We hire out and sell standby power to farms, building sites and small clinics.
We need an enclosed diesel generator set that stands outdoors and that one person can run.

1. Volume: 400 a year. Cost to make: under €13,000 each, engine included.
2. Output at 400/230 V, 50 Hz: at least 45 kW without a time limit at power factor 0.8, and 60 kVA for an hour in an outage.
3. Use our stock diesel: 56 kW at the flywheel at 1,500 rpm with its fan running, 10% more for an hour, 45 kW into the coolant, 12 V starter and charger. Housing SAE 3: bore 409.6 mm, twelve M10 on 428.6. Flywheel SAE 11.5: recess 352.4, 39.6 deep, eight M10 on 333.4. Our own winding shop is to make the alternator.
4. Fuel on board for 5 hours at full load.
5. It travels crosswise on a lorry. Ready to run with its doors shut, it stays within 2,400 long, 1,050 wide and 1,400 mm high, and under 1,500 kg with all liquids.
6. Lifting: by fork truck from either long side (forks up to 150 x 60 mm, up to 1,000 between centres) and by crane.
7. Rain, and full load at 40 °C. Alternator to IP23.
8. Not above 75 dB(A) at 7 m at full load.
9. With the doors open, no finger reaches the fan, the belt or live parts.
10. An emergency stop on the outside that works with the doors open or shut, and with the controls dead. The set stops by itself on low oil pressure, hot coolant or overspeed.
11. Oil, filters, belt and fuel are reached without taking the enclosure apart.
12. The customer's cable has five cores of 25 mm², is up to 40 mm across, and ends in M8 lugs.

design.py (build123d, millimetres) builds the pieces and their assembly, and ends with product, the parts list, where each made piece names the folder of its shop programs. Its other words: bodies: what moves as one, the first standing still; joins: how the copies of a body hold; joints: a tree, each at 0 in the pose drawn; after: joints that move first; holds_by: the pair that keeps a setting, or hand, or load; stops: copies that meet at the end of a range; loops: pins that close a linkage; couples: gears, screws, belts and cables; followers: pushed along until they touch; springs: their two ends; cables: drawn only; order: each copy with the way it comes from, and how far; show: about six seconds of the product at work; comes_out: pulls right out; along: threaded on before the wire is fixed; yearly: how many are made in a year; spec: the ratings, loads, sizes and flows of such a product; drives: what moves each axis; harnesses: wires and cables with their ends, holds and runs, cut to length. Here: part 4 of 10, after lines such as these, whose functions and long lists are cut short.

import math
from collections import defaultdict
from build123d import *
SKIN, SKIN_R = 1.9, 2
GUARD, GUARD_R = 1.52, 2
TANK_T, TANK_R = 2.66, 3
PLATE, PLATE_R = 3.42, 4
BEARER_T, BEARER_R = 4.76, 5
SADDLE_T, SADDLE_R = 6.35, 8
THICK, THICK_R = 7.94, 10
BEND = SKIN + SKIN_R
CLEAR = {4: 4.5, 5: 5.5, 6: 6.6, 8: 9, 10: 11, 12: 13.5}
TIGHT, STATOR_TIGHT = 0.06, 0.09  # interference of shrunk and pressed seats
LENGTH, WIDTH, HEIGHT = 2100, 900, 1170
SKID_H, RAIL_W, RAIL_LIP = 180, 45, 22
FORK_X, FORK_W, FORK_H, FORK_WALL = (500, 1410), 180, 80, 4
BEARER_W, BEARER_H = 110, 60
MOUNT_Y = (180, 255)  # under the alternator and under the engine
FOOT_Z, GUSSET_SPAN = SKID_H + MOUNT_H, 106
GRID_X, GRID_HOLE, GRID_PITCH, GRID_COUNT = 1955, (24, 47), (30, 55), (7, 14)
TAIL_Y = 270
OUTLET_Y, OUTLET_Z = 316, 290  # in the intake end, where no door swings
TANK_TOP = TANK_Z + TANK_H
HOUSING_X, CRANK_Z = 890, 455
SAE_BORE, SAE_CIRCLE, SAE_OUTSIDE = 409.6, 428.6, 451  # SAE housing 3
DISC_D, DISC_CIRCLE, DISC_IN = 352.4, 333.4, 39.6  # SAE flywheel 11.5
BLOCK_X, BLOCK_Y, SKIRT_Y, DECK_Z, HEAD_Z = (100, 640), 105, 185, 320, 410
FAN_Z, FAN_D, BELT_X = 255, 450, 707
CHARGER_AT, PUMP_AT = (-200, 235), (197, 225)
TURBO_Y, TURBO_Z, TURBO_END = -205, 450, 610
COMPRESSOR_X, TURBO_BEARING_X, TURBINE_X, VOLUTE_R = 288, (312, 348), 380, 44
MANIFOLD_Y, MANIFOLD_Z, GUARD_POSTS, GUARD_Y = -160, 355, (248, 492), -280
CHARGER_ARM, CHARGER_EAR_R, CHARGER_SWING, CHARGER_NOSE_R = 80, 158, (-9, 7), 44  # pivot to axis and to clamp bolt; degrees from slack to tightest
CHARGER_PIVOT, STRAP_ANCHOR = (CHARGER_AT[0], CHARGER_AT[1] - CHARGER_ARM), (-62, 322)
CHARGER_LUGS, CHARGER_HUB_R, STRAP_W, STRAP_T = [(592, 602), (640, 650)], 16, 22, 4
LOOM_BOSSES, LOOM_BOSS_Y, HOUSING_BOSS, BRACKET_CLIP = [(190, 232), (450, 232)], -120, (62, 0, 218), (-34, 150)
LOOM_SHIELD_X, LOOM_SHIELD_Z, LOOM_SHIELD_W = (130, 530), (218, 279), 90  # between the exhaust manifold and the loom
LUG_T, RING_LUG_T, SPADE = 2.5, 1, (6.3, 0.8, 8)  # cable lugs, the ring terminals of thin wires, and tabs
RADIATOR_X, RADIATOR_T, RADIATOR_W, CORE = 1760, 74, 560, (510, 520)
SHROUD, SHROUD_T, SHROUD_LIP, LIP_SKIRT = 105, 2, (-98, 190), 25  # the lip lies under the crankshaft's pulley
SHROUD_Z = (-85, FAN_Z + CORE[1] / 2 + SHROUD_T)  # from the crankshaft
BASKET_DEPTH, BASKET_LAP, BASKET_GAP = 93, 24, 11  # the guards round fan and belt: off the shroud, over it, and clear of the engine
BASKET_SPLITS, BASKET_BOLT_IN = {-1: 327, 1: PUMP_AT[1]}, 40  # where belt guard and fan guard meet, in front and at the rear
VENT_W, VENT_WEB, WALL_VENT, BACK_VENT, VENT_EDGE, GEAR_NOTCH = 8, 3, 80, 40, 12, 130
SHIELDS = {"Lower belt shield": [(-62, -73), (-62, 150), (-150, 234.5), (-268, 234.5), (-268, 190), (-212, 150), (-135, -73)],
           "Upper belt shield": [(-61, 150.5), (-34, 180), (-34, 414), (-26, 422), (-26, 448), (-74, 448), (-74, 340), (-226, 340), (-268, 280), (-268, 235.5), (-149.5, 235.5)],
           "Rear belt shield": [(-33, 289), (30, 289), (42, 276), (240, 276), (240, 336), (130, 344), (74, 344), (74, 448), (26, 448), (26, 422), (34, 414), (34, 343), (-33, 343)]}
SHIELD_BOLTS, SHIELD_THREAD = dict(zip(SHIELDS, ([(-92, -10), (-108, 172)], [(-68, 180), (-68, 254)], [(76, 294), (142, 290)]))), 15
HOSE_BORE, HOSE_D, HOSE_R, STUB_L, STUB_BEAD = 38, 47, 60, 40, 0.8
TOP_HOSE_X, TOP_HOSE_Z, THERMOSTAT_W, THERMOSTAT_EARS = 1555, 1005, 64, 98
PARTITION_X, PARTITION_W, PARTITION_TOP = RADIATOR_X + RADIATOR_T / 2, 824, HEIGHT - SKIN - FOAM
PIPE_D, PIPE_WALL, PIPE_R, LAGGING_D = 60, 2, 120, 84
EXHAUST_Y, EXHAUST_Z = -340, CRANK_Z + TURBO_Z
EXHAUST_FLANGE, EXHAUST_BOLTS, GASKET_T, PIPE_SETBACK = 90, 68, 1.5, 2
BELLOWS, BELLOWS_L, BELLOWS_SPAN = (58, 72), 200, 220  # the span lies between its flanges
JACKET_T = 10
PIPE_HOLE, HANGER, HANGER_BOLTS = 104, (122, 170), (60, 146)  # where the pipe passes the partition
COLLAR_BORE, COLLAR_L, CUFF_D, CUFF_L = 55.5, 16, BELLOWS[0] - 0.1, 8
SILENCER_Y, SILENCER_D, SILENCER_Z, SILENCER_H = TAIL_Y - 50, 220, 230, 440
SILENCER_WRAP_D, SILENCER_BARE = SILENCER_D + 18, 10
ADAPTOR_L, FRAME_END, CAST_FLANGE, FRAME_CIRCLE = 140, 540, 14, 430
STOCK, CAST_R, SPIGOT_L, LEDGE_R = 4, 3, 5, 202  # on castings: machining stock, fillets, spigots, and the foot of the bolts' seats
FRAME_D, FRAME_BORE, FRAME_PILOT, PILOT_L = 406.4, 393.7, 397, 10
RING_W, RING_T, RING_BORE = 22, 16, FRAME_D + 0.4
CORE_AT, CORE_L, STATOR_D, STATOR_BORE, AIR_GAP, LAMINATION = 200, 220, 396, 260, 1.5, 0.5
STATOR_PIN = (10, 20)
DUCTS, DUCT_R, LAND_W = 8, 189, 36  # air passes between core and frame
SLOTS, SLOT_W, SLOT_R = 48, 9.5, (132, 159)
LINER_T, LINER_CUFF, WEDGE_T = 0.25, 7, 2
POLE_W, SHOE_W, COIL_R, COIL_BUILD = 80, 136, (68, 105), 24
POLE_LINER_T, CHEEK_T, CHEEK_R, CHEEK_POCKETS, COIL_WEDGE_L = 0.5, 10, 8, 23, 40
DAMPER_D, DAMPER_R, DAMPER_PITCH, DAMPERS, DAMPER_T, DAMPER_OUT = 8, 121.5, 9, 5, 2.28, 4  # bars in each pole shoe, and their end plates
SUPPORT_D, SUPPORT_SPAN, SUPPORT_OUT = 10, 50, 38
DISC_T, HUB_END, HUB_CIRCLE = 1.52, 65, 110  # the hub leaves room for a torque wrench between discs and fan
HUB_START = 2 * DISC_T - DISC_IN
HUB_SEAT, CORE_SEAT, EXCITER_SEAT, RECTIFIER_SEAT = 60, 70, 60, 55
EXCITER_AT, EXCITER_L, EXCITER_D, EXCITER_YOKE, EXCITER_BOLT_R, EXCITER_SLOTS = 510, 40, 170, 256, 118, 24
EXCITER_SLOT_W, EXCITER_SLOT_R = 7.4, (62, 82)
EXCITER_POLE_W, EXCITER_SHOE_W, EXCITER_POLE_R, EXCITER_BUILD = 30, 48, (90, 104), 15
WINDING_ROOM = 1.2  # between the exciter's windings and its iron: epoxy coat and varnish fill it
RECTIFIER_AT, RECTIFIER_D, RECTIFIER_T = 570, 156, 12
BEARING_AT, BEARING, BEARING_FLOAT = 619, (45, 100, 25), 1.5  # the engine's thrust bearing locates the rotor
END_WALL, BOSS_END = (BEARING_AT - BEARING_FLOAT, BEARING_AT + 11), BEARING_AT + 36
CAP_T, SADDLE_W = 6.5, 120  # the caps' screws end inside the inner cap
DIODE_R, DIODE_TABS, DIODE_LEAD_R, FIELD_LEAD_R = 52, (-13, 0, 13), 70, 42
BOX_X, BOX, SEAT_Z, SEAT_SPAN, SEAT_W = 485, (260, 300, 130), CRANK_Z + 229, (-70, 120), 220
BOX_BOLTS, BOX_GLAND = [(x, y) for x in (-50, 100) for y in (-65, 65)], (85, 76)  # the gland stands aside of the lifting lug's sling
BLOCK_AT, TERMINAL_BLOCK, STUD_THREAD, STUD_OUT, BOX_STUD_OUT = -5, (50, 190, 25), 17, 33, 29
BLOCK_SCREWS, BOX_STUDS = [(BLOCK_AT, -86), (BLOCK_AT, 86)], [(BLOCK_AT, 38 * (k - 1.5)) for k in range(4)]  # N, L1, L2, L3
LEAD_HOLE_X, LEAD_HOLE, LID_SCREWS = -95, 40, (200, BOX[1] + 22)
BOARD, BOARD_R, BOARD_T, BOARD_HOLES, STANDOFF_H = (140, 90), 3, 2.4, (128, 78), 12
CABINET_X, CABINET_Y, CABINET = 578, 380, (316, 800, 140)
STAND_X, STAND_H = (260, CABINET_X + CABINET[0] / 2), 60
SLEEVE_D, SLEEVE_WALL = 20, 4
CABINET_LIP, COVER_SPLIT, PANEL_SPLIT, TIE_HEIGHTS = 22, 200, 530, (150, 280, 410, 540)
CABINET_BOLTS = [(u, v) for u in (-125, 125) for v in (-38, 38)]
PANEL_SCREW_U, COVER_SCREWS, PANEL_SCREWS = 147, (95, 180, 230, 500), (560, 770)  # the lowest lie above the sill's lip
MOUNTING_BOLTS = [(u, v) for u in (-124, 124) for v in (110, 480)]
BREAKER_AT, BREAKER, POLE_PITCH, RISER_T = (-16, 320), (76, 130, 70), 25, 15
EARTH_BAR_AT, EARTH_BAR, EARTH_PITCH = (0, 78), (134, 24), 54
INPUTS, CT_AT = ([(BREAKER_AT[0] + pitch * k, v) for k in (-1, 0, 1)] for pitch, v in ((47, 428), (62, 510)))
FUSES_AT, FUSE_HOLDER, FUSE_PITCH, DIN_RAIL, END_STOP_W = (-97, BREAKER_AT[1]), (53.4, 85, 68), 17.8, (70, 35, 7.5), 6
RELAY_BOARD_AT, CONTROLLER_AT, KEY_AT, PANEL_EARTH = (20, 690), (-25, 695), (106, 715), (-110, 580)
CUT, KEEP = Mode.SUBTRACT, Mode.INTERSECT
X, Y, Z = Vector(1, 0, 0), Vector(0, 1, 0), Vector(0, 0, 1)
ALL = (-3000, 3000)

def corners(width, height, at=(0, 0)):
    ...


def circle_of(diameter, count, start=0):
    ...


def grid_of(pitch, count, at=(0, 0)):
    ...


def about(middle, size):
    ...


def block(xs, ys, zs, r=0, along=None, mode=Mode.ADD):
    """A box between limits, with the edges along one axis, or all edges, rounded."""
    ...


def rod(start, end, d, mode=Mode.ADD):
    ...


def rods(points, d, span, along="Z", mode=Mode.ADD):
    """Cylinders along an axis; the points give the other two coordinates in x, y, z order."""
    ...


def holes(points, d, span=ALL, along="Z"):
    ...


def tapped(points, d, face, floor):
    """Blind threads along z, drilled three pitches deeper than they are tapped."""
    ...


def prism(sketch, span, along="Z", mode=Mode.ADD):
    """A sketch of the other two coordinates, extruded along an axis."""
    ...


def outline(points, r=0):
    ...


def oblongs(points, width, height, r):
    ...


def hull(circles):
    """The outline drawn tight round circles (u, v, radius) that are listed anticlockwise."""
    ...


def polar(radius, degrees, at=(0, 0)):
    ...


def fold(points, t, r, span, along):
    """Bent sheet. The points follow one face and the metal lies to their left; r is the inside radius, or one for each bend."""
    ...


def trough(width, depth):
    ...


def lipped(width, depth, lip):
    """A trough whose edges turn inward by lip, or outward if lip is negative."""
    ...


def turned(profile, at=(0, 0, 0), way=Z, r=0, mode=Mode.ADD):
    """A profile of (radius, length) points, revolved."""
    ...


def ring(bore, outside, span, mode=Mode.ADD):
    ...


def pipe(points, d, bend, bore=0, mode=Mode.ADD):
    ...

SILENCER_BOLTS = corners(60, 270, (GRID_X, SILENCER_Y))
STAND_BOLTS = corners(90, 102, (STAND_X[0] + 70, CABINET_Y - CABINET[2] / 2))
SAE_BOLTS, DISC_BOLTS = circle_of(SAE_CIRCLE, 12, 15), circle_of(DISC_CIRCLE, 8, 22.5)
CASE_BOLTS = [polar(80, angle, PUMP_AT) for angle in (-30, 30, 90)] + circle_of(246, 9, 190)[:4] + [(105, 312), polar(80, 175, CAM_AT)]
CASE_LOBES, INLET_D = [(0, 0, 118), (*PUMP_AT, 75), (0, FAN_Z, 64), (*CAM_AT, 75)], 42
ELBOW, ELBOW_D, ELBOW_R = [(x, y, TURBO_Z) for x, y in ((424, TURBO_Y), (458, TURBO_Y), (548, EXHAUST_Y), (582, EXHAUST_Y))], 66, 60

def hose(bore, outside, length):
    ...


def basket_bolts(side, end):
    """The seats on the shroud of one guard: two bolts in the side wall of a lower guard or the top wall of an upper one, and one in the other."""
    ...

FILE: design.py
def engine_room(gap):
    """The engine's outline in the plane of the guards' back, with a gap all round."""
    low, high = CHARGER_AT[1] - CHARGER_NOSE_R, BASKET_SPLITS[-1] - BASKET_GAP
    tightest = polar(CHARGER_ARM, 90 + CHARGER_SWING[1], CHARGER_PIVOT)[0]
    case = hull([(y, z, r + gap) for y, z, r in CASE_LOBES])
    with BuildSketch() as room:
        add(case)
        with Locations(*CASE_BOLTS):
            Circle(8 + gap)
        with Locations((tightest, CHARGER_AT[1])):
            Circle(CHARGER_NOSE_R + gap)
        with Locations((tightest / 2, (low + high) / 2)):
            Rectangle(2 * gap - tightest, high - low + 2 * gap)
        with Locations((0, SHROUD_Z[1])):
            Rectangle(HOSE_D + 2 * gap, 2 * (SHROUD_Z[1] - FAN_Z))
        Rectangle(THERMOSTAT_EARS + 2 * gap, 2 * (HEAD_Z + 14 + gap))
        Rectangle(SHROUD_LIP[1] + 1 - BASKET_GAP + gap, 2 * PUMP_AT[1], align=(Align.MIN, Align.CENTER))
    return room.sketch


def basket_quarter(side, end):
    """A quarter of the slotted basket round fan and belt, built on its back: a side wall, and a top or bottom wall at the height end."""
    t, bend, depth, pitch = TANK_T, TANK_T + TANK_R, BASKET_DEPTH + BASKET_LAP, VENT_W + VENT_WEB
    up = math.copysign(1, end - BASKET_SPLITS[side])
    wall, lid, split = RADIATOR_W / 2 + t, end + up * t, BASKET_SPLITS[side] + up * 0.5
    inner = HOSE_D / 2 + BASKET_GAP if up > 0 else abs(SHROUD_LIP[side > 0]) + 1
    rows = [lid - up * v for v in range(VENT_EDGE + VENT_W // 2, int(abs(lid - split)) - VENT_W, pitch)]
    columns = [side * (wall - u) for u in range(VENT_EDGE + VENT_W // 2, int(wall - inner) - VENT_W, pitch)]
    room, margin = engine_room(BASKET_GAP), engine_room(BASKET_GAP + VENT_W).face()
    back = [(side * (wall - u), v) for u in range(VENT_EDGE + BACK_VENT // 2, int(wall), BACK_VENT + VENT_WEB) for v in rows]
    back = [(u, v) for u, v in back if not any(margin.is_inside((tip, v, 0)) for tip in about(u, BACK_VENT - VENT_W))]
    wall_rows = [v for v in rows if side < 0 or abs(v - PUMP_AT[1]) > GEAR_NOTCH / 2 + VENT_W]
    with BuildPart() as part:
        fold([(side * inner, 0), (side * wall, 0), (side * wall, depth)][::side], t, TANK_R, sorted((split, lid - up * bend)), "Y")
        fold([(split, 0), (lid, 0), (lid, depth)][::int(up)], t, TANK_R, sorted((side * inner, side * (wall - bend))), "X")
        prism(room, (0, t), mode=CUT)
        if up > 0:  # round the top hose and under it
            tongue = [(inner, 2 * BASKET_GAP), (BASKET_GAP, BASKET_DEPTH / 2), (0.5, BASKET_DEPTH / 2), (0.5, depth), (inner, depth)]
            prism(outline([(side * u, w) for u, w in tongue]), (end, lid), "Y")
        if side > 0:  # beside the injection pump's gear
            block(ALL, about(PUMP_AT[1], GEAR_NOTCH), (0, BASKET_GAP + bend), mode=CUT)
        prism(oblongs(back, BACK_VENT, VENT_W, VENT_W / 2), (0, t), mode=CUT)
        for places, span, along in ((wall_rows, about(side * wall, 2 * bend), "X"), (columns, about(lid, 2 * bend), "Y")):
            prism(oblongs([(p, VENT_EDGE + WALL_VENT / 2) for p in places], VENT_W, WALL_VENT, VENT_W / 2), span, along, CUT)
        for seat in basket_bolts(side, end):
            rod(seat.origin, seat.origin + seat.z_dir * t, CLEAR[6] + 1, CUT)
    return part.part


def make_belt_shield(name):
    """The charger's hub swings in a slot between the two at the front."""
    with BuildPart() as part:
        prism(outline(SHIELDS[name], 2), (0, PLATE))
        prism(hull([(*polar(CHARGER_ARM, 90 + angle, CHARGER_PIVOT), CHARGER_HUB_R + 2.5) for angle in CHARGER_SWING]), (0, PLATE), mode=CUT)
        holes(SHIELD_BOLTS[name], CLEAR[6])
    return part.part


def make_front_belt_guard():
    return basket_quarter(-1, SHROUD_Z[0])


def make_rear_belt_guard():
    return basket_quarter(1, SHROUD_Z[0])


def make_front_fan_guard():
    return basket_quarter(-1, SHROUD_Z[1])


def make_fan_guard():
    return basket_quarter(1, SHROUD_Z[1])


# ======== Exhaust

def exhaust_plate(t, bore):
    with BuildPart() as part:
        prism(oblongs([(0, 0)], EXHAUST_FLANGE, EXHAUST_FLANGE, 11), (0, t))
        holes([(0, 0)], bore)
        holes(corners(EXHAUST_BOLTS, EXHAUST_BOLTS), CLEAR[8])
    return part.part


def make_pipe_flange():
    return exhaust_plate(THICK, PIPE_D + 0.4)


def make_exhaust_gasket():
    return exhaust_plate(GASKET_T, PIPE_D - 2)


def make_exhaust_bellows():
    """The room that its 29 convolutions of two plies take"""
    return hose(*BELLOWS, BELLOWS_L)


def make_bellows_collar():
    """Thin under the bellows' cuff, and as thick as the pipe in the flange; the shoulder is at z = 0."""
    with BuildPart() as part:
        ring(COLLAR_BORE, PIPE_D, (-COLLAR_L, 0))
        ring(COLLAR_BORE, CUFF_D, (0, CUFF_L))
    return part.part


def make_elbow_lagging():
    with BuildPart() as part:
        pipe(ELBOW, LAGGING_D, ELBOW_R, ELBOW_D)
    return part.part


def make_loom_shield():
    """A bright roof over the engine loom, held by the bolts of its clips; y = 0 lies on their bosses."""
    low, high = LOOM_SHIELD_Z
    with BuildPart() as part:
        fold([(0, low), (0, high), (-LOOM_SHIELD_W, high)], SKIN, SKIN_R, LOOM_SHIELD_X, "X")
        fillet(part.edges().filter_by(Axis.Z).group_by(Axis.Y)[0] + part.edges().filter_by(Axis.Y).group_by(Axis.Z)[0], 8)
        holes(LOOM_BOSSES, CLEAR[6], along="Y")
    return part.part


def make_heat_guard():
    """Along the manifold and over the turbine, in the engine's x and z; y = 0 lies on the manifold's posts."""
    (low, high), knee, top = about(MANIFOLD_Z, 86), TURBO_Z + 40, TURBO_Z + 78
    slots = [p for p in grid_of((61, 14), (7, 4), (sum(GUARD_POSTS) / 2, MANIFOLD_Z)) if p[0] not in GUARD_POSTS]
    with BuildPart() as part:
        fold([(30, low), (0, low), (0, high)], GUARD, GUARD_R, about(sum(GUARD_POSTS) / 2, 436), "X")
        fold([(0, high), (0, knee), (top - knee, top), (120, top)], GUARD, GUARD_R, about(TURBINE_X + 6, 122), "X")
        fillet([e for e in part.edges().filter_by(Axis.Y) if e.center().Z == high] + part.edges().filter_by(Axis.Z).group_by(Axis.Y)[-1], 8)
        prism(oblongs(slots + grid_of((56, 14), (2, 6), (TURBINE_X + 6, TURBO_Z - 10)), 48, 8, 4), (-GUARD, 0), "Y", CUT)
        holes([(x, MANIFOLD_Z) for x in GUARD_POSTS], CLEAR[8] + 1, along="Y")
    return part.part


BELLOWS_X = HOUSING_X + TURBO_END + GASKET_T + THICK
PIPE_X = BELLOWS_X + BELLOWS_SPAN + THICK + GASKET_T
PORT = TAIL_Y - SILENCER_Y  # inlet and tail pipe stand this far to each side of the silencer's axis
PIPE_RUNS = GRID_X - PIPE_X, SILENCER_Y - PORT - EXHAUST_Y, EXHAUST_Z - SILENCER_Z - 70
SEAM_GAP = 0.2


def make_exhaust_pipe():
    """From the bellows, through the partition and down into the silencer's lowest chamber."""
    x, y, drop = PIPE_RUNS
    with BuildPart() as part:
        pipe([(PIPE_SETBACK, 0, 0), (x, 0, 0), (x, y, 0), (x, y, -drop)], PIPE_D, PIPE_R, PIPE_D - 2 * PIPE_WALL)
    return part.part


def make_exhaust_lagging():
    """From the hanger round the first bend and across the discharge chamber."""
    x, y, _ = PIPE_RUNS
    with BuildPart() as part:
        pipe([(PARTITION_X + 15 - PIPE_X, 0, 0), (x, 0, 0), (x, y - PIPE_R, 0)], LAGGING_D, PIPE_R, PIPE_D)
    return part.part


def make_bellows_jacket():
    """A sewn wrap over the bellows and both pairs of flanges, from the elbow's lagging to the pipe's hanger; z is the set's x."""
    start, flanges, heads = HOUSING_X + ELBOW[-1][0], 2 * THICK + GASKET_T, 14
    pockets = [(BELLOWS_X - flanges - 6, BELLOWS_X + 10), (PIPE_X + THICK - flanges - 10, PIPE_X + THICK + heads)]
    with BuildPart() as part:
        rods([(0, 0)], BELLOWS[1] + 2 * JACKET_T, (start, PARTITION_X + SKIN))
        for near, far in pockets:
            prism(oblongs([(0, 0)], *[EXHAUST_FLANGE + 2 * JACKET_T] * 2, 11 + JACKET_T), (near - JACKET_T, far + JACKET_T))
            prism(oblongs([(0, 0)], EXHAUST_FLANGE, EXHAUST_FLANGE, 11), (near, far), mode=CUT)
        for d, span in ((ELBOW_D + 4, (start, pockets[0][0])), (BELLOWS[1], (pockets[0][1], pockets[1][0])), (PIPE_D, ALL)):
            holes([(0, 0)], d, span)
    return part.part


def make_pipe_hanger():
    """Welded round the pipe and bolted over the partition's hole. Thin stainless steel passes little heat to the paint."""
    with BuildPart() as part:
        prism(oblongs([(0, 0)], *HANGER, 10), (0, SKIN))
        holes([(0, 0)], PIPE_D + 0.4)
        holes(corners(*HANGER_BOLTS), CLEAR[6] + 1.4)
    return part.part


def make_silencer_shell():
    with BuildPart() as part:
        ring(SILENCER_D - 2 * SKIN, SILENCER_D, (0, SILENCER_H))
        block((0, SILENCER_D), about(0, SEAM_GAP), ALL, mode=CUT)  # welded seam
    return part.part


def make_silencer_lagging():
    return hose(SILENCER_D, SILENCER_WRAP_D, SILENCER_H - 2 * SILENCER_BARE)


def make_silencer_top():
    with BuildPart() as part:
        rods([(0, 0)], SILENCER_D + 6, (0, SADDLE_T))  # thick enough to carry both pipes
        holes([(0, -PORT), (0, PORT)], PIPE_D + 0.4)
    return part.part


def make_silencer_bottom():
    with BuildPart() as part:
        rods([(0, 0)], SILENCER_D + 6, (0, TANK_T))
        holes([(80, 0)], 4)  # drains condensate
    return part.part


def make_silencer_baffle():
    with BuildPart() as part:
        rods([(0, 0)], SILENCER_D - 2 * SKIN - 0.4, (0, SKIN))
        holes([(0, -PORT)], PIPE_D + 1)
        holes(grid_of((26, 26), (5, 3), (0, 36)), 18)
    return part.part


def make_silencer_stand():
    """A hat section, built on its back."""
    h = SILENCER_Z - TANK_T - SKID_H
    with BuildPart() as part:
        fold(lipped(200, h - PLATE, -52), PLATE, PLATE_R, about(0, 100), "X")
        holes([(x - GRID_X, y - SILENCER_Y) for x, y in SILENCER_BOLTS], CLEAR[8] + 1)
    return part.part


TAIL_Z = (SILENCER_Z + SILENCER_H - 60, HEIGHT + 3)


def make_tail_pipe():
    return hose(PIPE_D - 2 * PIPE_WALL, PIPE_D, TAIL_Z[1] - TAIL_Z[0])


# ======== Alternator: four poles, brushless, one bearing. z runs along the shaft, away from the engine; y is up.

FRAME_BOLTS = circle_of(FRAME_CIRCLE, 8, 22.5)
HUB_BOLTS, FAN_BOLTS = circle_of(HUB_CIRCLE, 6), circle_of(HUB_CIRCLE + 10, 4, 45)
EXCITER_BOLTS, SCREEN_BOLTS, CAP_BOLTS = circle_of(2 * EXCITER_BOLT_R, 4, 45), circle_of(358, 4, 45), circle_of(118, 4)
FLANGE_R, SPIGOT_R, PILOT_R = SAE_OUTSIDE / 2, (SAE_BORE - 0.1) / 2, (FRAME_PILOT - 0.1) / 2
ADAPTOR_R, ADAPTOR_BORE, ADAPTOR_WINDOW = 198, (188.5, 191), (108, 88, 10)  # the bore's radius at the baffle and at the ends
AIR_BAFFLE_Z, AIR_BAFFLE_R = (117, 124), 135  # shrouds the fan's blades; the poles pass through it
SCREEN_W, SCREEN_ARC, SCREEN_ANGLE = 92, 100, 46
SCREEN_SLOT, SCREEN_SLOTS, SCREEN_FIELD, SCREEN_ROWS = (7, 41), 27, 78, (-22, 22)
SCREEN_SEATS = [side + angle for side in (0, 180) for angle in (-SCREEN_ANGLE, SCREEN_ANGLE)]


def spigot_profile(r, face, out):
    """A spigot with its lead-in and the flange's face behind it; out is the way it points along z."""
    return [(r - 1, face + out * SPIGOT_L), (r, face + out * (SPIGOT_L - 1)), (r, face), (FLANGE_R - 1, face), (FLANGE_R, face - out)]


def turn_flange(r, face, out):
    """Takes the stock off a cast flange: spigot, face, rim and the bolts' seat."""
    back, clear, beyond = face - out * CAST_FLANGE, face - out * (CAST_FLANGE + 2 * STOCK), face + out * (SPIGOT_L + 2 * STOCK)
    turned([(0, face + out * SPIGOT_L), *spigot_profile(r, face, out), (FLANGE_R, back), (LEDGE_R, back), (LEDGE_R, clear), (2 * FLANGE_R, clear), (2 * FLANGE_R, beyond), (0, beyond)], mode=CUT)


def cast_flange(bore, r):
    """The same flange as cast, with its face on z = 0, from the bore round to the rim."""
    return [(bore, -SPIGOT_L - STOCK), (r + STOCK - 1, -SPIGOT_L - STOCK), (r + STOCK + 2, -STOCK), (FLANGE_R + STOCK, -STOCK), (FLANGE_R + STOCK + 0.5, CAST_FLANGE + STOCK)]


def adaptor_casting():
    half = [*cast_flange(ADAPTOR_BORE[1], SPIGOT_R), (ADAPTOR_R, CAST_FLANGE + STOCK)]
    with BuildPart() as part:
        near, far = AIR_BAFFLE_Z
        turned([(ADAPTOR_BORE[0], far), (AIR_BAFFLE_R + 2, far), (AIR_BAFFLE_R, near), (ADAPTOR_BORE[0], near), *half, *((r, ADAPTOR_L - z) for r, z in half[::-1])])
        fillet([e for e in part.edges().filter_by(GeomType.CIRCLE) if ADAPTOR_BORE[0] - 1 < e.radius < FLANGE_R], CAST_R)
        prism(oblongs([(-66, ADAPTOR_L / 2), (66, ADAPTOR_L / 2)], *ADAPTOR_WINDOW), ALL, "X", CUT)
    return part.part


def make_adaptor():
    """SAE adaptor 3: its spigot is 0.1 under the housing's bore. The fan blows out through its windows."""
    with BuildPart() as part:
        add(adaptor_casting())
        turn_flange(SPIGOT_R, 0, -1)
        turn_flange(PILOT_R, ADAPTOR_L, 1)
        holes(SAE_BOLTS, CLEAR[10], (0, CAST_FLANGE))
        holes(FRAME_BOLTS, CLEAR[10], (ADAPTOR_L - CAST_FLANGE, ADAPTOR_L))
        with Locations((0, 0, ADAPTOR_L / 2)):
            with Locations(*(Rot(0, 0, angle) * Pos(ADAPTOR_R, 0) for angle in SCREEN_SEATS)):
                Cylinder(3, 30, rotation=(0, 90, 0), mode=CUT)
    return part.part


def make_outlet_screen():
    with BuildPart() as part:
        with BuildSketch(Plane.XZ.rotated((0, 0, -SCREEN_ARC / 2))):
            with Locations((ADAPTOR_R + GUARD / 2, 0)):
                Rectangle(GUARD, SCREEN_W)
        revolve(axis=Axis.Z, revolution_arc=SCREEN_ARC)
        with Locations(*((0, 0, z) for z in SCREEN_ROWS)):
            with PolarLocations(ADAPTOR_R, SCREEN_SLOTS, -SCREEN_FIELD / 2, SCREEN_FIELD, endpoint=True):
                Box(10, *SCREEN_SLOT, mode=CUT)
        with PolarLocations(ADAPTOR_R, 2, -SCREEN_ANGLE, 2 * SCREEN_ANGLE, endpoint=True):
            Cylinder((CLEAR[6] + 1) / 2, 10, rotation=(0, 90, 0), mode=CUT)
    return part.part


FRAME_L, CORE_IN, LEAD_HOLE_IN = FRAME_END - ADAPTOR_L, CORE_AT - ADAPTOR_L, HOUSING_X - BOX_X - LEAD_HOLE_X - ADAPTOR_L


def make_stator_frame():
    """A tube that is stress relieved, faced and bored after rings, saddle, lug and seat are welded on: a pilot at each end, and the core's seat with a shoulder behind it."""
    with BuildPart() as part:
        ring(FRAME_BORE, FRAME_D, (0, FRAME_L))
        turned([(0, 0), (FRAME_PILOT / 2, 0), (FRAME_PILOT / 2, CORE_IN - 3), (STATOR_D / 2, CORE_IN), (STATOR_D / 2, CORE_IN + CORE_L), (0, CORE_IN + CORE_L)], mode=CUT)
        holes([(0, 0)], FRAME_PILOT, (FRAME_L - PILOT_L, FRAME_L))
        holes([(0, LEAD_HOLE_IN)], LEAD_HOLE + 1, (0, FRAME_D), "Y")
        holes([(0, CORE_IN + CORE_L / 2)], STATOR_PIN[0], along="X")
    return part.part


def make_frame_ring():
    with BuildPart() as part:
        ring(RING_BORE, RING_BORE + 2 * RING_W, (0, RING_T))
        holes(FRAME_BOLTS, 10)
    return part.part


def make_alternator_saddle():
    with BuildPart() as part:
        fold(trough(SADDLE_W, 90), SADDLE_T, SADDLE_R, about(0, 2 * MOUNT_Y[0] + 70), "Y")
        holes([(0, CRANK_Z - FOOT_Z)], FRAME_D, along="X")
        holes([(0, -MOUNT_Y[0]), (0, MOUNT_Y[0])], CLEAR[12] + 1)
    return part.part


def make_lifting_lug():
    with BuildPart() as part:
        prism(outline([(-40, 0), (40, 0), (28, 62), (-28, 62)]), about(0, THICK))
        fillet(part.edges().filter_by(Axis.Z).group_by(Axis.Y)[-1], 22)
        holes([(0, 33)], 28)
    return part.part


def make_box_seat():
    """A channel that stands on the frame with its legs; built on its back."""
    legs = SEAT_Z - CRANK_Z - math.sqrt((FRAME_D / 2) ** 2 - (SEAT_W / 2 - PLATE) ** 2)
    with BuildPart() as part:
        fold(trough(SEAT_W, legs), PLATE, PLATE_R, SEAT_SPAN, "X")
        holes(BOX_BOLTS + BLOCK_SCREWS, CLEAR[6])
    return part.part


BUSH_D, BUSH_BORE, BUSH_L, BUSH_COLLAR = LEAD_HOLE - 0.3, 33, 34, (50, 3)


def make_lead_bush():
    """Takes the windings' leads through the frame into the terminal box, and closes the gap between the two."""
    r, bore, collar = BUSH_D / 2, BUSH_BORE / 2, BUSH_COLLAR[1]
    with BuildPart() as part:
        turned([(bore + 1, -BUSH_L), (r - 1, -BUSH_L), (r, 1 - BUSH_L), (r, 0), (BUSH_COLLAR[0] / 2, 0), (BUSH_COLLAR[0] / 2, collar), (bore + 1, collar), (bore, collar - 1), (bore, 1 - BUSH_L)])
    return part.part


def slot_shape(width, radii):
    """A slot along x with a round bottom at the outer radius."""
    with BuildSketch() as sketch:
        with BuildLine():
            side = radii[1] - width / 2
            Polyline((side, width / 2), (radii[0], width / 2), (radii[0], -width / 2), (side, -width / 2))
            ThreePointArc((side, -width / 2), (radii[1], 0), (side, width / 2))
        make_face()
    return sketch.sketch


def stator_stack():
    slot = slot_shape(SLOT_W, SLOT_R)
    with BuildPart() as part:
        with BuildSketch():
            Circle(DUCT_R)
            with PolarLocations(DUCT_R, DUCTS):
                Rectangle(LAND_W, LAND_W)
            Circle((STATOR_D + STATOR_TIGHT) / 2, mode=KEEP)
            Circle(STATOR_BORE / 2, mode=CUT)
            with PolarLocations(0, SLOTS):
                add(slot, mode=CUT)
            with PolarLocations(STATOR_BORE / 2, SLOTS):
                Rectangle(6, 3, mode=CUT)
        extrude(amount=CORE_L)
    return part.part


PIN_FLOOR = FRAME_D / 2 - STATOR_PIN[1]


def make_stator_core():
    d, length = STATOR_PIN
    with BuildPart() as part:
        add(stator_stack())
        for side in (-1, 1):
            turned([(0, -0.3 * d), (d / 2, 0), (d / 2, length), (0, length)], (side * PIN_FLOOR, 0, CORE_L / 2), X * side, mode=CUT)
    return part.part


def make_stator_pin():
    """Two of them hold the core in the frame against a short circuit's torque."""
    d, length = STATOR_PIN
    with BuildPart() as part:
        ring(d - 4, d, (-length, 0))
        block((0, d), about(0, 1), ALL, mode=CUT)
    return part.part


LINED_SLOT = (SLOT_W - 2 * LINER_T, (SLOT_R[0] + WEDGE_T, SLOT_R[1] - LINER_T))
LINER_SPAN = (-LINER_CUFF, CORE_L + LINER_CUFF)


def make_slot_liner():
    """Stands out of the core at both ends by the creepage distance."""
    with BuildPart() as part:
        prism(slot_shape(SLOT_W, (SLOT_R[0] + WEDGE_T, SLOT_R[1])), LINER_SPAN)
        prism(slot_shape(*LINED_SLOT), LINER_SPAN, mode=CUT)
    return part.part


def make_slot_wedge():
    with BuildPart() as part:
        block((SLOT_R[0], SLOT_R[0] + WEDGE_T), about(0, LINED_SLOT[0]), LINER_SPAN)
    return part.part


def slot_winding(count, conductors, length, overhang, ends):
    """The conductors in their slots, and at each end a ring of (bore, outside, length)."""
    with BuildPart() as part:
        with BuildSketch(Plane.XY.offset(-overhang - 5)):
            with PolarLocations(0, count):
                add(conductors)
        extrude(amount=length + 2 * overhang + 10)
        for span in ((-overhang - ends[2], -overhang), (length + overhang, length + overhang + ends[2])):
            ring(ends[0], ends[1], span)
        fillet(part.edges().group_by(Axis.Z)[0] + part.edges().group_by(Axis.Z)[-1], ends[2] / 3)
    return part.part


def make_stator_winding():
    """Star, 2/3 pitch, two paths, 14 conductors of 6 x 1.25 wire a slot."""
    return slot_winding(SLOTS, slot_shape(*LINED_SLOT), CORE_L, 12, (269, 344, 48))


KEYS = {"Hub key": (HUB_SEAT, 18, 11, 50, 7, 12), "Core key": (CORE_SEAT, 20, 12, 80, 7.5, CORE_AT + CORE_L / 2),
        "Exciter key": (EXCITER_SEAT, 18, 11, 32, 7, EXCITER_AT + EXCITER_L / 2 + 1)}  # DIN 6885 A: seat, width, height, length, depth in the shaft, middle


def keyway_size(name):
    """Width of the keyway in a hub, and its floor's distance from the axis."""
    seat, width, height, _, depth, _ = KEYS[name]
    return width, seat / 2 - depth + height + 0.4


def keyway(name):
    width, floor = keyway_size(name)
    block(about(0, width), (0, floor), ALL, mode=CUT)


DAMPER_BARS = [p for k in range(DAMPERS) for p in circle_of(2 * DAMPER_R, 4, DAMPER_PITCH * (k - (DAMPERS - 1) / 2))]
COIL_SPAN, COIL_EYE = (COIL_R[0] + POLE_LINER_T, COIL_R[1] - POLE_LINER_T), POLE_W + 2 * POLE_LINER_T
COIL_H, COIL_SIDE = COIL_SPAN[1] - COIL_SPAN[0], COIL_EYE / 2 + COIL_BUILD
SUPPORT_BARS = [tuple(Vector(COIL_SPAN[1] + SUPPORT_D / 2, v).rotate(Axis.Z, 90 * k))[:2] for k in range(4) for v in about(0, SUPPORT_SPAN)]
COIL_WEDGE = [(96, COIL_SIDE), (COIL_R[1], COIL_SIDE), (COIL_R[1], 70), (70, COIL_R[1]), (COIL_SIDE, COIL_R[1]), (COIL_SIDE, 96)]


def pole_cross(bore, length):
    with BuildSketch() as cross:
        Rectangle(2 * COIL_R[0], 2 * COIL_R[0])
        with PolarLocations(sum(COIL_R) / 2, 4):
            Rectangle(COIL_R[1] - COIL_R[0], POLE_W)
        with PolarLocations(COIL_R[1] + 15, 4):
            Rectangle(30, SHOE_W)
        Circle(STATOR_BORE / 2 - AIR_GAP, mode=KEEP)
        Circle(bore / 2, mode=CUT)
    prism(cross.sketch, (0, length))
    holes(DAMPER_BARS, DAMPER_D + 0.2)
    holes(SUPPORT_BARS, SUPPORT_D + 0.2)


def make_rotor_core():
    with BuildPart() as part:
        pole_cross(CORE_SEAT, CORE_L)
        keyway("Core key")
    return part.part


def make_damper_plate():
    """Joins the damper bars of all four poles into a cage."""
    with BuildPart() as part:
        pole_cross(100, DAMPER_T)
    return part.part


def make_damper_bar():
    with BuildPart() as part:
        rods([(0, 0)], DAMPER_D, (-DAMPER_OUT, CORE_L + DAMPER_OUT))
    return part.part


def make_coil_support_bar():
    """Runs through a pole shoe and holds the coil's ends down at speed."""
    with BuildPart() as part:
        rods([(0, 0)], SUPPORT_D, (-SUPPORT_OUT, CORE_L + SUPPORT_OUT))
    return part.part


def make_pole_liner():
    """Lines one side of a pole from the yoke to the shoe; built on its back."""
    with BuildPart() as part:
        fold(trough(COIL_R[1] - COIL_R[0], COIL_BUILD), POLE_LINER_T, POLE_LINER_T, about(0, CORE_L + 2 * DAMPER_T), "X")
    return part.part


def make_pole_cheek():
    """Rounds the end of a pole for the wire; as wide as the bare pole."""
    with BuildPart() as part:
        block(about(0, COIL_H), about(0, POLE_W), (0, CHEEK_T))
        fillet(part.edges().filter_by(Axis.X).group_by(Axis.Z)[-1], CHEEK_R)
        prism(outline([(-COIL_H / 2, 0), (COIL_H / 2, 0), (COIL_H / 2 - 0.5, 2 * CHEEK_T), (0.5 - COIL_H / 2, 2 * CHEEK_T)]), ALL, "Y", KEEP)
        extrude(oblongs(grid_of((0, CHEEK_POCKETS), (1, 3)), COIL_H - 9, 19, 3), CHEEK_T - 4, taper=3, mode=CUT)
    return part.part


def make_coil_wedge():
    """Slides in under the tips of two shoes and keeps their coils' sides from bulging. The poles' cooling air passes under it."""
    with BuildPart() as part:
        prism(outline(COIL_WEDGE), about(0, COIL_WEDGE_L))
    return part.part


def pole_coil(width, length, build, height, r):
    with BuildPart() as part:
        prism(oblongs([(0, 0)], width + 2 * build, length + 2 * build, r + build), (0, height))
        prism(oblongs([(0, 0)], width, length, r), ALL, mode=CUT)
        chamfer(part.edges().group_by(Axis.Z)[0] + part.edges().group_by(Axis.Z)[-1], 0.6)
    return part.part


def make_field_coil():
    return pole_coil(COIL_EYE, CORE_L + 2 * (DAMPER_T + CHEEK_T), COIL_BUILD, COIL_H, CHEEK_R)


CLIP_AT, CLIP_GROOVE = BEARING_AT + BEARING[2], (42.5, 1.85)  # DIN 471
RECTIFIER_CLIP_AT, RECTIFIER_GROOVE = RECTIFIER_AT + RECTIFIER_T, (52, 2.15)
COLLAR_D, SHAFT_ENDS, RELIEF, CENTRE_D = 80, (-20, CLIP_AT + 7), (3, 0.4), 8
# Seats from each end toward the collar: diameter, start, shoulder, and the diameter behind the shoulder
DRIVE_SEATS = [(HUB_SEAT + TIGHT, SHAFT_ENDS[0] + 2, HUB_END, COLLAR_D)]
FREE_SEATS = [(BEARING[0] + 0.01, SHAFT_ENDS[1] - 2, BEARING_AT, 54), (RECTIFIER_SEAT + TIGHT, RECTIFIER_CLIP_AT + 7, RECTIFIER_AT, 59),
              (EXCITER_SEAT + TIGHT, EXCITER_AT + EXCITER_L, EXCITER_AT, 68), (CORE_SEAT + TIGHT, CORE_AT + CORE_L, CORE_AT, COLLAR_D)]


def shaft_profile(seats, relieved=True, to_grind=0):
    """Each seat has a lead-in 2 long and a relief at its shoulder. The rectifier's is knurled, and the others are ground."""
    points, before = [], seats[0][0] - 2
    for d, start, shoulder, behind_d in seats:
        stock = 0 if shoulder == RECTIFIER_AT else to_grind
        r, onward = d / 2 + stock, math.copysign(1, shoulder - start)
        relief = [(r, shoulder - onward * RELIEF[0] * (1 + stock / RELIEF[1] / 2)), (d / 2 - RELIEF[1], shoulder - onward * RELIEF[0] / 2), (d / 2 - RELIEF[1], shoulder)]
        points += [(before / 2, start - 2 * onward), (r, start + onward * 4 * stock / (d - before)), *(relief if relieved else [(r, shoulder)]), (behind_d / 2 - 0.3, shoulder), (behind_d / 2, shoulder + 0.3 * onward)]
        before = behind_d
    return points


def make_rotor_shaft():
    (low, high), deep = SHAFT_ENDS, CENTRE_D / 2 / math.tan(math.radians(30))
    with BuildPart() as part:
        turned([(0, low + deep), (CENTRE_D / 2, low), *shaft_profile(DRIVE_SEATS), *shaft_profile(FREE_SEATS)[::-1], (CENTRE_D / 2, high), (0, high - deep)])
        for at, (d, width) in ((CLIP_AT, CLIP_GROOVE), (RECTIFIER_CLIP_AT, RECTIFIER_GROOVE)):
            ring(d, COLLAR_D, (at, at + width), CUT)
        for seat, width, _, length, depth, middle in KEYS.values():
            with BuildSketch(Plane(origin=(0, seat / 2 - depth, middle), x_dir=Z, z_dir=Y)):
                SlotOverall(length, width)
            extrude(amount=depth + 1, mode=CUT)
    return part.part


def make_key(name):
    _, width, height, length, _, _ = KEYS[name]
    with BuildPart() as part:
        prism(oblongs([(0, 0)], length, width, width / 2), (0, height))
    return part.part


HUB_L, HUB_D, HUB_NOSE, DISC_BORE, HUB_THREADS = HUB_END - HUB_START, 144, 8, 80, {12: 22, 8: 16}
HUB_PROFILE = [(DISC_BORE / 2 - 1.1, -HUB_NOSE), (DISC_BORE / 2 - 0.1, 1 - HUB_NOSE), (DISC_BORE / 2 - 0.1, 0), (HUB_D / 2 - 1, 0), (HUB_D / 2, 1)]


def make_coupling_hub():
    """Its spigot centres the discs."""
    bore = HUB_SEAT / 2
    with BuildPart() as part:
        turned([(bore, -HUB_NOSE), *HUB_PROFILE, (HUB_D / 2, HUB_L - 1), (HUB_D / 2 - 1, HUB_L), (bore + 1, HUB_L), (bore, HUB_L - 1)])
        keyway("Hub key")
        tapped(HUB_BOLTS, 12, 0, HUB_THREADS[12])
        tapped(FAN_BOLTS, 8, HUB_L, HUB_L - HUB_THREADS[8])
    return part.part


DISC_RIM = DISC_D - 0.1


def make_coupling_disc(stock=0):
    """SAE disc 11.5"""
    with BuildPart() as part:
        ring(DISC_BORE, DISC_RIM + 2 * stock, (0, DISC_T))
        holes(DISC_BOLTS, CLEAR[10])
        holes(HUB_BOLTS, 13)
    return part.part


def make_disc_clamp_ring():
    with BuildPart() as part:
        ring(DISC_BORE + 0.5, HUB_D, (0, BEARER_T))
        holes(HUB_BOLTS, 13)
    return part.part


FAN_BORE, FAN_BOSS, FAN_PLATE, FAN_R, FAN_STOCK = COLLAR_D + 0.1, 12, (3, 10), 172, 2.5
BLADES, BLADE_R, BLADE = 11, 137, (62, 7, 37)


def fan_casting():
    boss, bore, (back, front) = HUB_D / 2, FAN_BORE / 2 - FAN_STOCK, FAN_PLATE
    with BuildPart() as part:
        turned([(bore, -FAN_STOCK), (boss, -FAN_STOCK), (boss + 2, back), (FAN_R, back), (FAN_R - 0.3, front), (boss + 2, front), (boss, FAN_BOSS + FAN_STOCK),
                (bore, FAN_BOSS + FAN_STOCK), (bore - 0.5, back)])
        with BuildSketch(Plane.XY.offset(front)):
            with PolarLocations(BLADE_R, BLADES):
                SlotOverall(*BLADE[:2])
        extrude(amount=BLADE[2], taper=1.5)
        fillet([e for z in FAN_PLATE for e in part.edges().filter_by_position(Axis.Z, z - 0.01, z + 0.01) if boss < math.hypot(*tuple(e @ 0)[:2]) < FAN_R - 1], CAST_R)
    return part.part


def make_alternator_fan():
    with BuildPart() as part:
        add(fan_casting())
        for span in ((-FAN_STOCK, 0), (FAN_BOSS, FAN_BOSS + FAN_STOCK)):
            holes([(0, 0)], HUB_D + 12, span)
        holes([(0, 0)], FAN_BORE)
        holes(FAN_BOLTS, CLEAR[8])
    return part.part


FIELD_LEAD_HOLES = circle_of(2 * FIELD_LEAD_R, 2, 45)


def exciter_slot(room=0):
    floor, roof = EXCITER_SLOT_R
    return oblongs([((floor + roof) / 2, room / 2)], roof - floor - 2 * room, EXCITER_SLOT_W - room, 1.5)


def make_exciter_armature():
    slot = exciter_slot()
    with BuildPart() as part:
        with BuildSketch():
            Circle(EXCITER_D / 2)
            Circle(EXCITER_SEAT / 2, mode=CUT)
            with PolarLocations(0, EXCITER_SLOTS):
                add(slot, mode=CUT)
            with PolarLocations(EXCITER_D / 2, EXCITER_SLOTS):
                Rectangle(8, 2.5, mode=CUT)
        extrude(amount=EXCITER_L)
        keyway("Exciter key")
        holes(FIELD_LEAD_HOLES, 8)
    return part.part


def make_exciter_winding():
    """Pulled against one flank of each slot, with room on the other three sides."""
    return slot_winding(EXCITER_SLOTS, exciter_slot(WINDING_ROOM), EXCITER_L, 3, (116, 166, 15))


def make_exciter_stator():
    shoe, yoke = EXCITER_POLE_R
    with BuildPart() as part:
        with BuildSketch():
            Circle(EXCITER_YOKE / 2)
            RegularPolygon(yoke, 8, major_radius=False, rotation=22.5, mode=CUT)
            with PolarLocations(shoe + 5, 8):
                Rectangle(24, EXCITER_POLE_W)
            with PolarLocations(shoe - 5, 8):
                Rectangle(10, EXCITER_SHOE_W)
            Circle(EXCITER_D / 2 + 0.8, mode=CUT)
        extrude(amount=EXCITER_L)
        holes(EXCITER_BOLTS, CLEAR[6])
    return part.part


EXCITER_COIL_AT = EXCITER_POLE_R[0] + WINDING_ROOM

EXCITER_COIL_H = EXCITER_POLE_R[1] - EXCITER_COIL_AT


def make_exciter_coil():
    """Wound up against the yoke, with room under the pole's shoe."""
    return pole_coil(EXCITER_POLE_W + WINDING_ROOM, EXCITER_L + 4, EXCITER_BUILD, EXCITER_COIL_H, 2)


DIODE_SCREWS = corners(2 * DIODE_R, 56)
DIODE_LEAD_HOLES = [(x, y) for x in about(0, 2 * DIODE_LEAD_R) for y in DIODE_TABS]
DIODE_TAB_Z, DIODE_COMMON = 13.5, (-15, 0, 9)
VARISTOR_AT, VARISTOR_FEET, VARISTOR_TABS, VARISTOR_H = (0, -52), 36, 14, 13
VARISTOR_SCREWS = grid_of((VARISTOR_FEET, 0), (2, 1), VARISTOR_AT)


def make_rectifier_disc():
    with BuildPart() as part:
        ring(RECTIFIER_SEAT, RECTIFIER_D, (0, RECTIFIER_T))
        holes(DIODE_SCREWS + VARISTOR_SCREWS, 5)
        holes(DIODE_LEAD_HOLES, 6)
        holes(FIELD_LEAD_HOLES, 8)
    return part.part


def make_varistor():
    """Lies across the field and clips its surge at a short circuit."""
    with BuildPart() as part:
        prism(oblongs([(0, 0)], VARISTOR_FEET + 12, 16, 4), (0, 4))
        block(about(0, 22), about(0, 16), (4, VARISTOR_H))
        for x in about(0, VARISTOR_TABS):
            block(about(x, SPADE[1]), about(0, SPADE[0]), (VARISTOR_H, VARISTOR_H + 5))
        holes(grid_of((VARISTOR_FEET, 0), (2, 1)), CLEAR[5])
    return part.part


def make_diode_module():
    """The case of both halves of the bridge. The common tab is the three cathodes of the forward one, and the three anodes of the reverse one."""
    with BuildPart() as part:
        prism(oblongs([(0, 0)], 24, 70, 4), (0, 4))
        block(about(0, 24), about(0, 40), (4, 11))
        for y in DIODE_TABS:
            block(about(0, SPADE[0]), about(y, SPADE[1]), (11, 15))
        block(about(DIODE_COMMON[0], 6), about(0, SPADE[0]), about(DIODE_COMMON[2], SPADE[1]))
        holes([(0, -28), (0, 28)], CLEAR[5])
    return part.part


# From the end bracket's joint face: the bearing boss's two faces, the outside of the end wall, the exciter stator's seat
BOSS_SPAN, BOSS_R, BRACKET_TOP, EXCITER_FACE = (END_WALL[0] - FRAME_END, BOSS_END - FRAME_END), 70, END_WALL[1] - FRAME_END, EXCITER_AT + EXCITER_L - FRAME_END
BRACKET_WALL, PILLAR_AT, PILLAR_R, PILLAR_THREAD, REGISTER_R = 8, 122, 13, 14, EXCITER_YOKE / 2 + 0.05
PILLARS = circle_of(2 * PILLAR_AT, 4, 45)


def end_bracket_casting():
    inside, bore = BRACKET_TOP - BRACKET_WALL, BEARING[1] / 2 - STOCK
    low, high = BOSS_SPAN[0] - STOCK, BOSS_SPAN[1] + STOCK
    with BuildPart() as part:
        turned([*cast_flange(190.5, PILOT_R), (ADAPTOR_R, CAST_FLANGE + STOCK), (196, BRACKET_TOP), (BOSS_R + 1, BRACKET_TOP), (BOSS_R, high), (bore - 0.5, high), (bore + 1, low),
                (BOSS_R, low), (BOSS_R + 1, inside), (188, inside)])
        for x, y in PILLARS:
            turned([(0, EXCITER_FACE - STOCK), (PILLAR_R, EXCITER_FACE - STOCK), (PILLAR_R + 2, inside), (0, inside)], (x, y, 0))
        rounds = part.edges().filter_by(GeomType.CIRCLE)
        fillet([e for e in rounds if round(e.arc_center.Z) in (-STOCK, CAST_FLANGE + STOCK, inside, BRACKET_TOP) and e.radius < FLANGE_R], CAST_R)
        with BuildSketch(Plane.XY.offset(inside)) as windows:
            Circle(170)
            Circle(84, mode=CUT)
            for angle in (45, 135):
                Rectangle(400, 42, rotation=angle, mode=CUT)
            fillet(windows.vertices(), 10)
        extrude(amount=BRACKET_WALL, taper=3, mode=CUT)
    return part.part


def make_end_bracket():
    """Carries the bearing and, in a register on four pillars, the exciter stator; cooling air comes in between its spokes."""
    (near, far), bore = BOSS_SPAN, BEARING[1] / 2
    with BuildPart() as part:
        add(end_bracket_casting())
        turn_flange(PILOT_R, 0, -1)
        turned([(0, 0), (REGISTER_R, 0), (REGISTER_R, EXCITER_FACE), (BOSS_R + 5, EXCITER_FACE), (BOSS_R + 5, near), (bore + 1, near), (bore, near + 1), (bore, far - 1),
                (bore + 1, far), (BOSS_R + 5, far), (BOSS_R + 5, far + STOCK), (0, far + STOCK)], mode=CUT)
        holes(FRAME_BOLTS, CLEAR[10])
        tapped(EXCITER_BOLTS, 6, EXCITER_FACE, EXCITER_FACE + PILLAR_THREAD)
        holes(SCREEN_BOLTS, 6)
        holes(CAP_BOLTS, CLEAR[6])
    return part.part


def make_inlet_screen():
    with BuildPart() as part:
        with BuildSketch():
            Circle(191)
            Circle(BOSS_R + 6, mode=CUT)
            for radius, count in ((105, 48), (150, 72)):
                with PolarLocations(radius, count):
                    SlotOverall(41, 8, mode=CUT)
        extrude(amount=GUARD)
        holes(SCREEN_BOLTS, CLEAR[6])
    return part.part


CAP_R, CAP_NOSE, CAP_RECESS = 68, CLIP_AT + BEARING_FLOAT - BOSS_END, 88
CAP_PROFILE = [(BEARING[1] / 2 - 1.2, CAP_NOSE), (BEARING[1] / 2 - 0.2, CAP_NOSE + 1), (BEARING[1] / 2 - 0.2, 0), (CAP_R, 0)]


def make_bearing_cap():
    with BuildPart() as part:
        turned([(0, 0), (CAP_RECESS / 2, 0), (CAP_RECESS / 2, CAP_NOSE), *CAP_PROFILE, (CAP_R, CAP_T - 1), (CAP_R - 1, CAP_T), (0, CAP_T)])
        holes(CAP_BOLTS, CLEAR[6])
    return part.part


def make_inner_bearing_cap():
    with BuildPart() as part:
        ring(66, 2 * CAP_R, (0, SADDLE_T))
        holes(CAP_BOLTS, 6)
    return part.part


def make_bearing_inner_ring():
    return hose(BEARING[0], 62.6, BEARING[2])


def make_bearing_outer_ring():
    return hose(62.8, BEARING[1], BEARING[2])


def make_circlip(d, t):
    with BuildPart() as part:
        ring(d, d + 10, (0, t))
        block(about(0, 5), (0, d), ALL, mode=CUT)
    return part.part


def make_wave_washer():
    """Preloads the bearing; the room that its waves take"""
    return hose(89, 99, BEARING_FLOAT)


def make_terminal_box():
    w, d, h = BOX
    with BuildPart() as part:
        fold(trough(w, h), SKIN, SKIN_R, about(0, d - 2 * BEND), "Y")
        fold(lipped(d, h - SKIN, -22), SKIN, SKIN_R, about(0, w - 2 * BEND), "X")
        holes(BOX_BOLTS + BLOCK_SCREWS, CLEAR[6])
        holes([(LEAD_HOLE_X, 0)], LEAD_HOLE)
        holes(corners(*LID_SCREWS), 6.4)
        holes(corners(*BOARD_HOLES, (0, h / 2 + 5)), 7.1, (-d / 2, SKIN - d / 2), "Y")
        holes([BOX_GLAND], 50.3, (0, w), "X")  # gland hole M50
    return part.part


def make_terminal_box_lid():
    with BuildPart() as part:
        fold(trough(BOX[0] + 2 * BEND + 1, 16), SKIN, SKIN_R, about(0, BOX[1] + 44), "Y")
        holes(corners(*LID_SCREWS), CLEAR[6])
    return part.part


def make_terminal_block():
    w, length, h = TERMINAL_BLOCK
    with BuildPart() as part:
        block(about(BLOCK_AT, w), about(0, length), (0, h))
        tapped(BOX_STUDS, 8, h, h - STUD_THREAD)
        holes(BLOCK_SCREWS, CLEAR[6])
    return part.part


def make_board():
    """The bare voltage regulator board, and the bare relay board."""
    with BuildPart() as part:
        prism(oblongs([(0, 0)], *BOARD, BOARD_R), (0, BOARD_T))
        holes(corners(*BOARD_HOLES), CLEAR[4])
    return part.part


def make_regulator_board():
    return make_board()


def make_relay_board():
    return make_board()


# ======== Control cabinet: x across, y up from the top of its stand, z inward from its front

# Side, size, height, depth. The load cable, 5 x 25 mm2 and up to 40 across, runs straight from the outlet to its gland.
CABINET_GLANDS = {"power": (1, 50, 600, 50), "load": (-1, 63, OUTLET_Z - SKID_H - STAND_H, CABINET_Y - OUTLET_Y), "loom": (1, 25, 60, 108), "earth": (-1, 16, 40, 122), "stop": (1, 16, 760, 112)}
RAIL_SCREWS = [(FUSES_AT[0] + u, FUSES_AT[1]) for u in (0, 25)]
EARTH_STUDS, EARTH_BOLTS = (grid_of((EARTH_PITCH, 0), (count, 1), EARTH_BAR_AT) for count in (3, 2))  # studs for the load's PE, the set's bonds and the neutral link
BREAKER_HOLES, BREAKER_SCREWS = (corners(POLE_PITCH, 90, at) for at in ((0, 0), BREAKER_AT))
CT_SCREWS = [(u + side * 20, v) for u, v in CT_AT for side in (-1, 1)]


def make_cabinet_body():
    w, h, d = CABINET
    with BuildPart() as part:
        fold([(u, d - z) for u, z in lipped(w, d, CABINET_LIP)[::-1]], SKIN, SKIN_R, (PLATE, h - SKIN), "Y")
        holes([(u, v) for u in (-PANEL_SCREW_U, PANEL_SCREW_U) for v in COVER_SCREWS + PANEL_SCREWS], 6.4, (0, SKIN))
        holes(MOUNTING_BOLTS, CLEAR[6], (d - SKIN, d))
        holes(corners(*BOARD_HOLES, RELAY_BOARD_AT), 7.1, (d - SKIN, d))
        for side, size, *at in CABINET_GLANDS.values():  # gland holes M63, M50, M25 and M16
            holes([at], size + 0.3, (0, side * w), "X")
    return part.part


def make_cabinet_stand():
    """A channel on the deck and the bearer, whose end reaches over the tank; built on its back."""
    with BuildPart() as part:
        fold(trough(CABINET[2], STAND_H), PLATE, PLATE_R, [x - CABINET_X for x in STAND_X], "X")
        block((FORK_X[0] + BEARER_W / 2 - CABINET_X, ALL[1]), ALL, (SKID_H + STAND_H - TANK_TOP - 4, ALL[1]), 10, Axis.Y, CUT)
        holes(CABINET_BOLTS + [(x - CABINET_X, y - CABINET_Y + CABINET[2] / 2) for x, y in STAND_BOLTS], CLEAR[8])
    return part.part


def make_stand_sleeve():
    return hose(SLEEVE_D - 2 * SLEEVE_WALL, SLEEVE_D, STAND_H - PLATE)


def make_cabinet_base():
    with BuildPart() as part:
        prism(oblongs([(0, 0)], CABINET[0], CABINET[2], BEND), (0, PLATE))
        holes(CABINET_BOLTS, CLEAR[8] + 1)
    return part.part


def make_cabinet_top():
    with BuildPart() as part:
        prism(oblongs([(0, 0)], CABINET[0], CABINET[2], BEND), (0, SKIN))
    return part.part
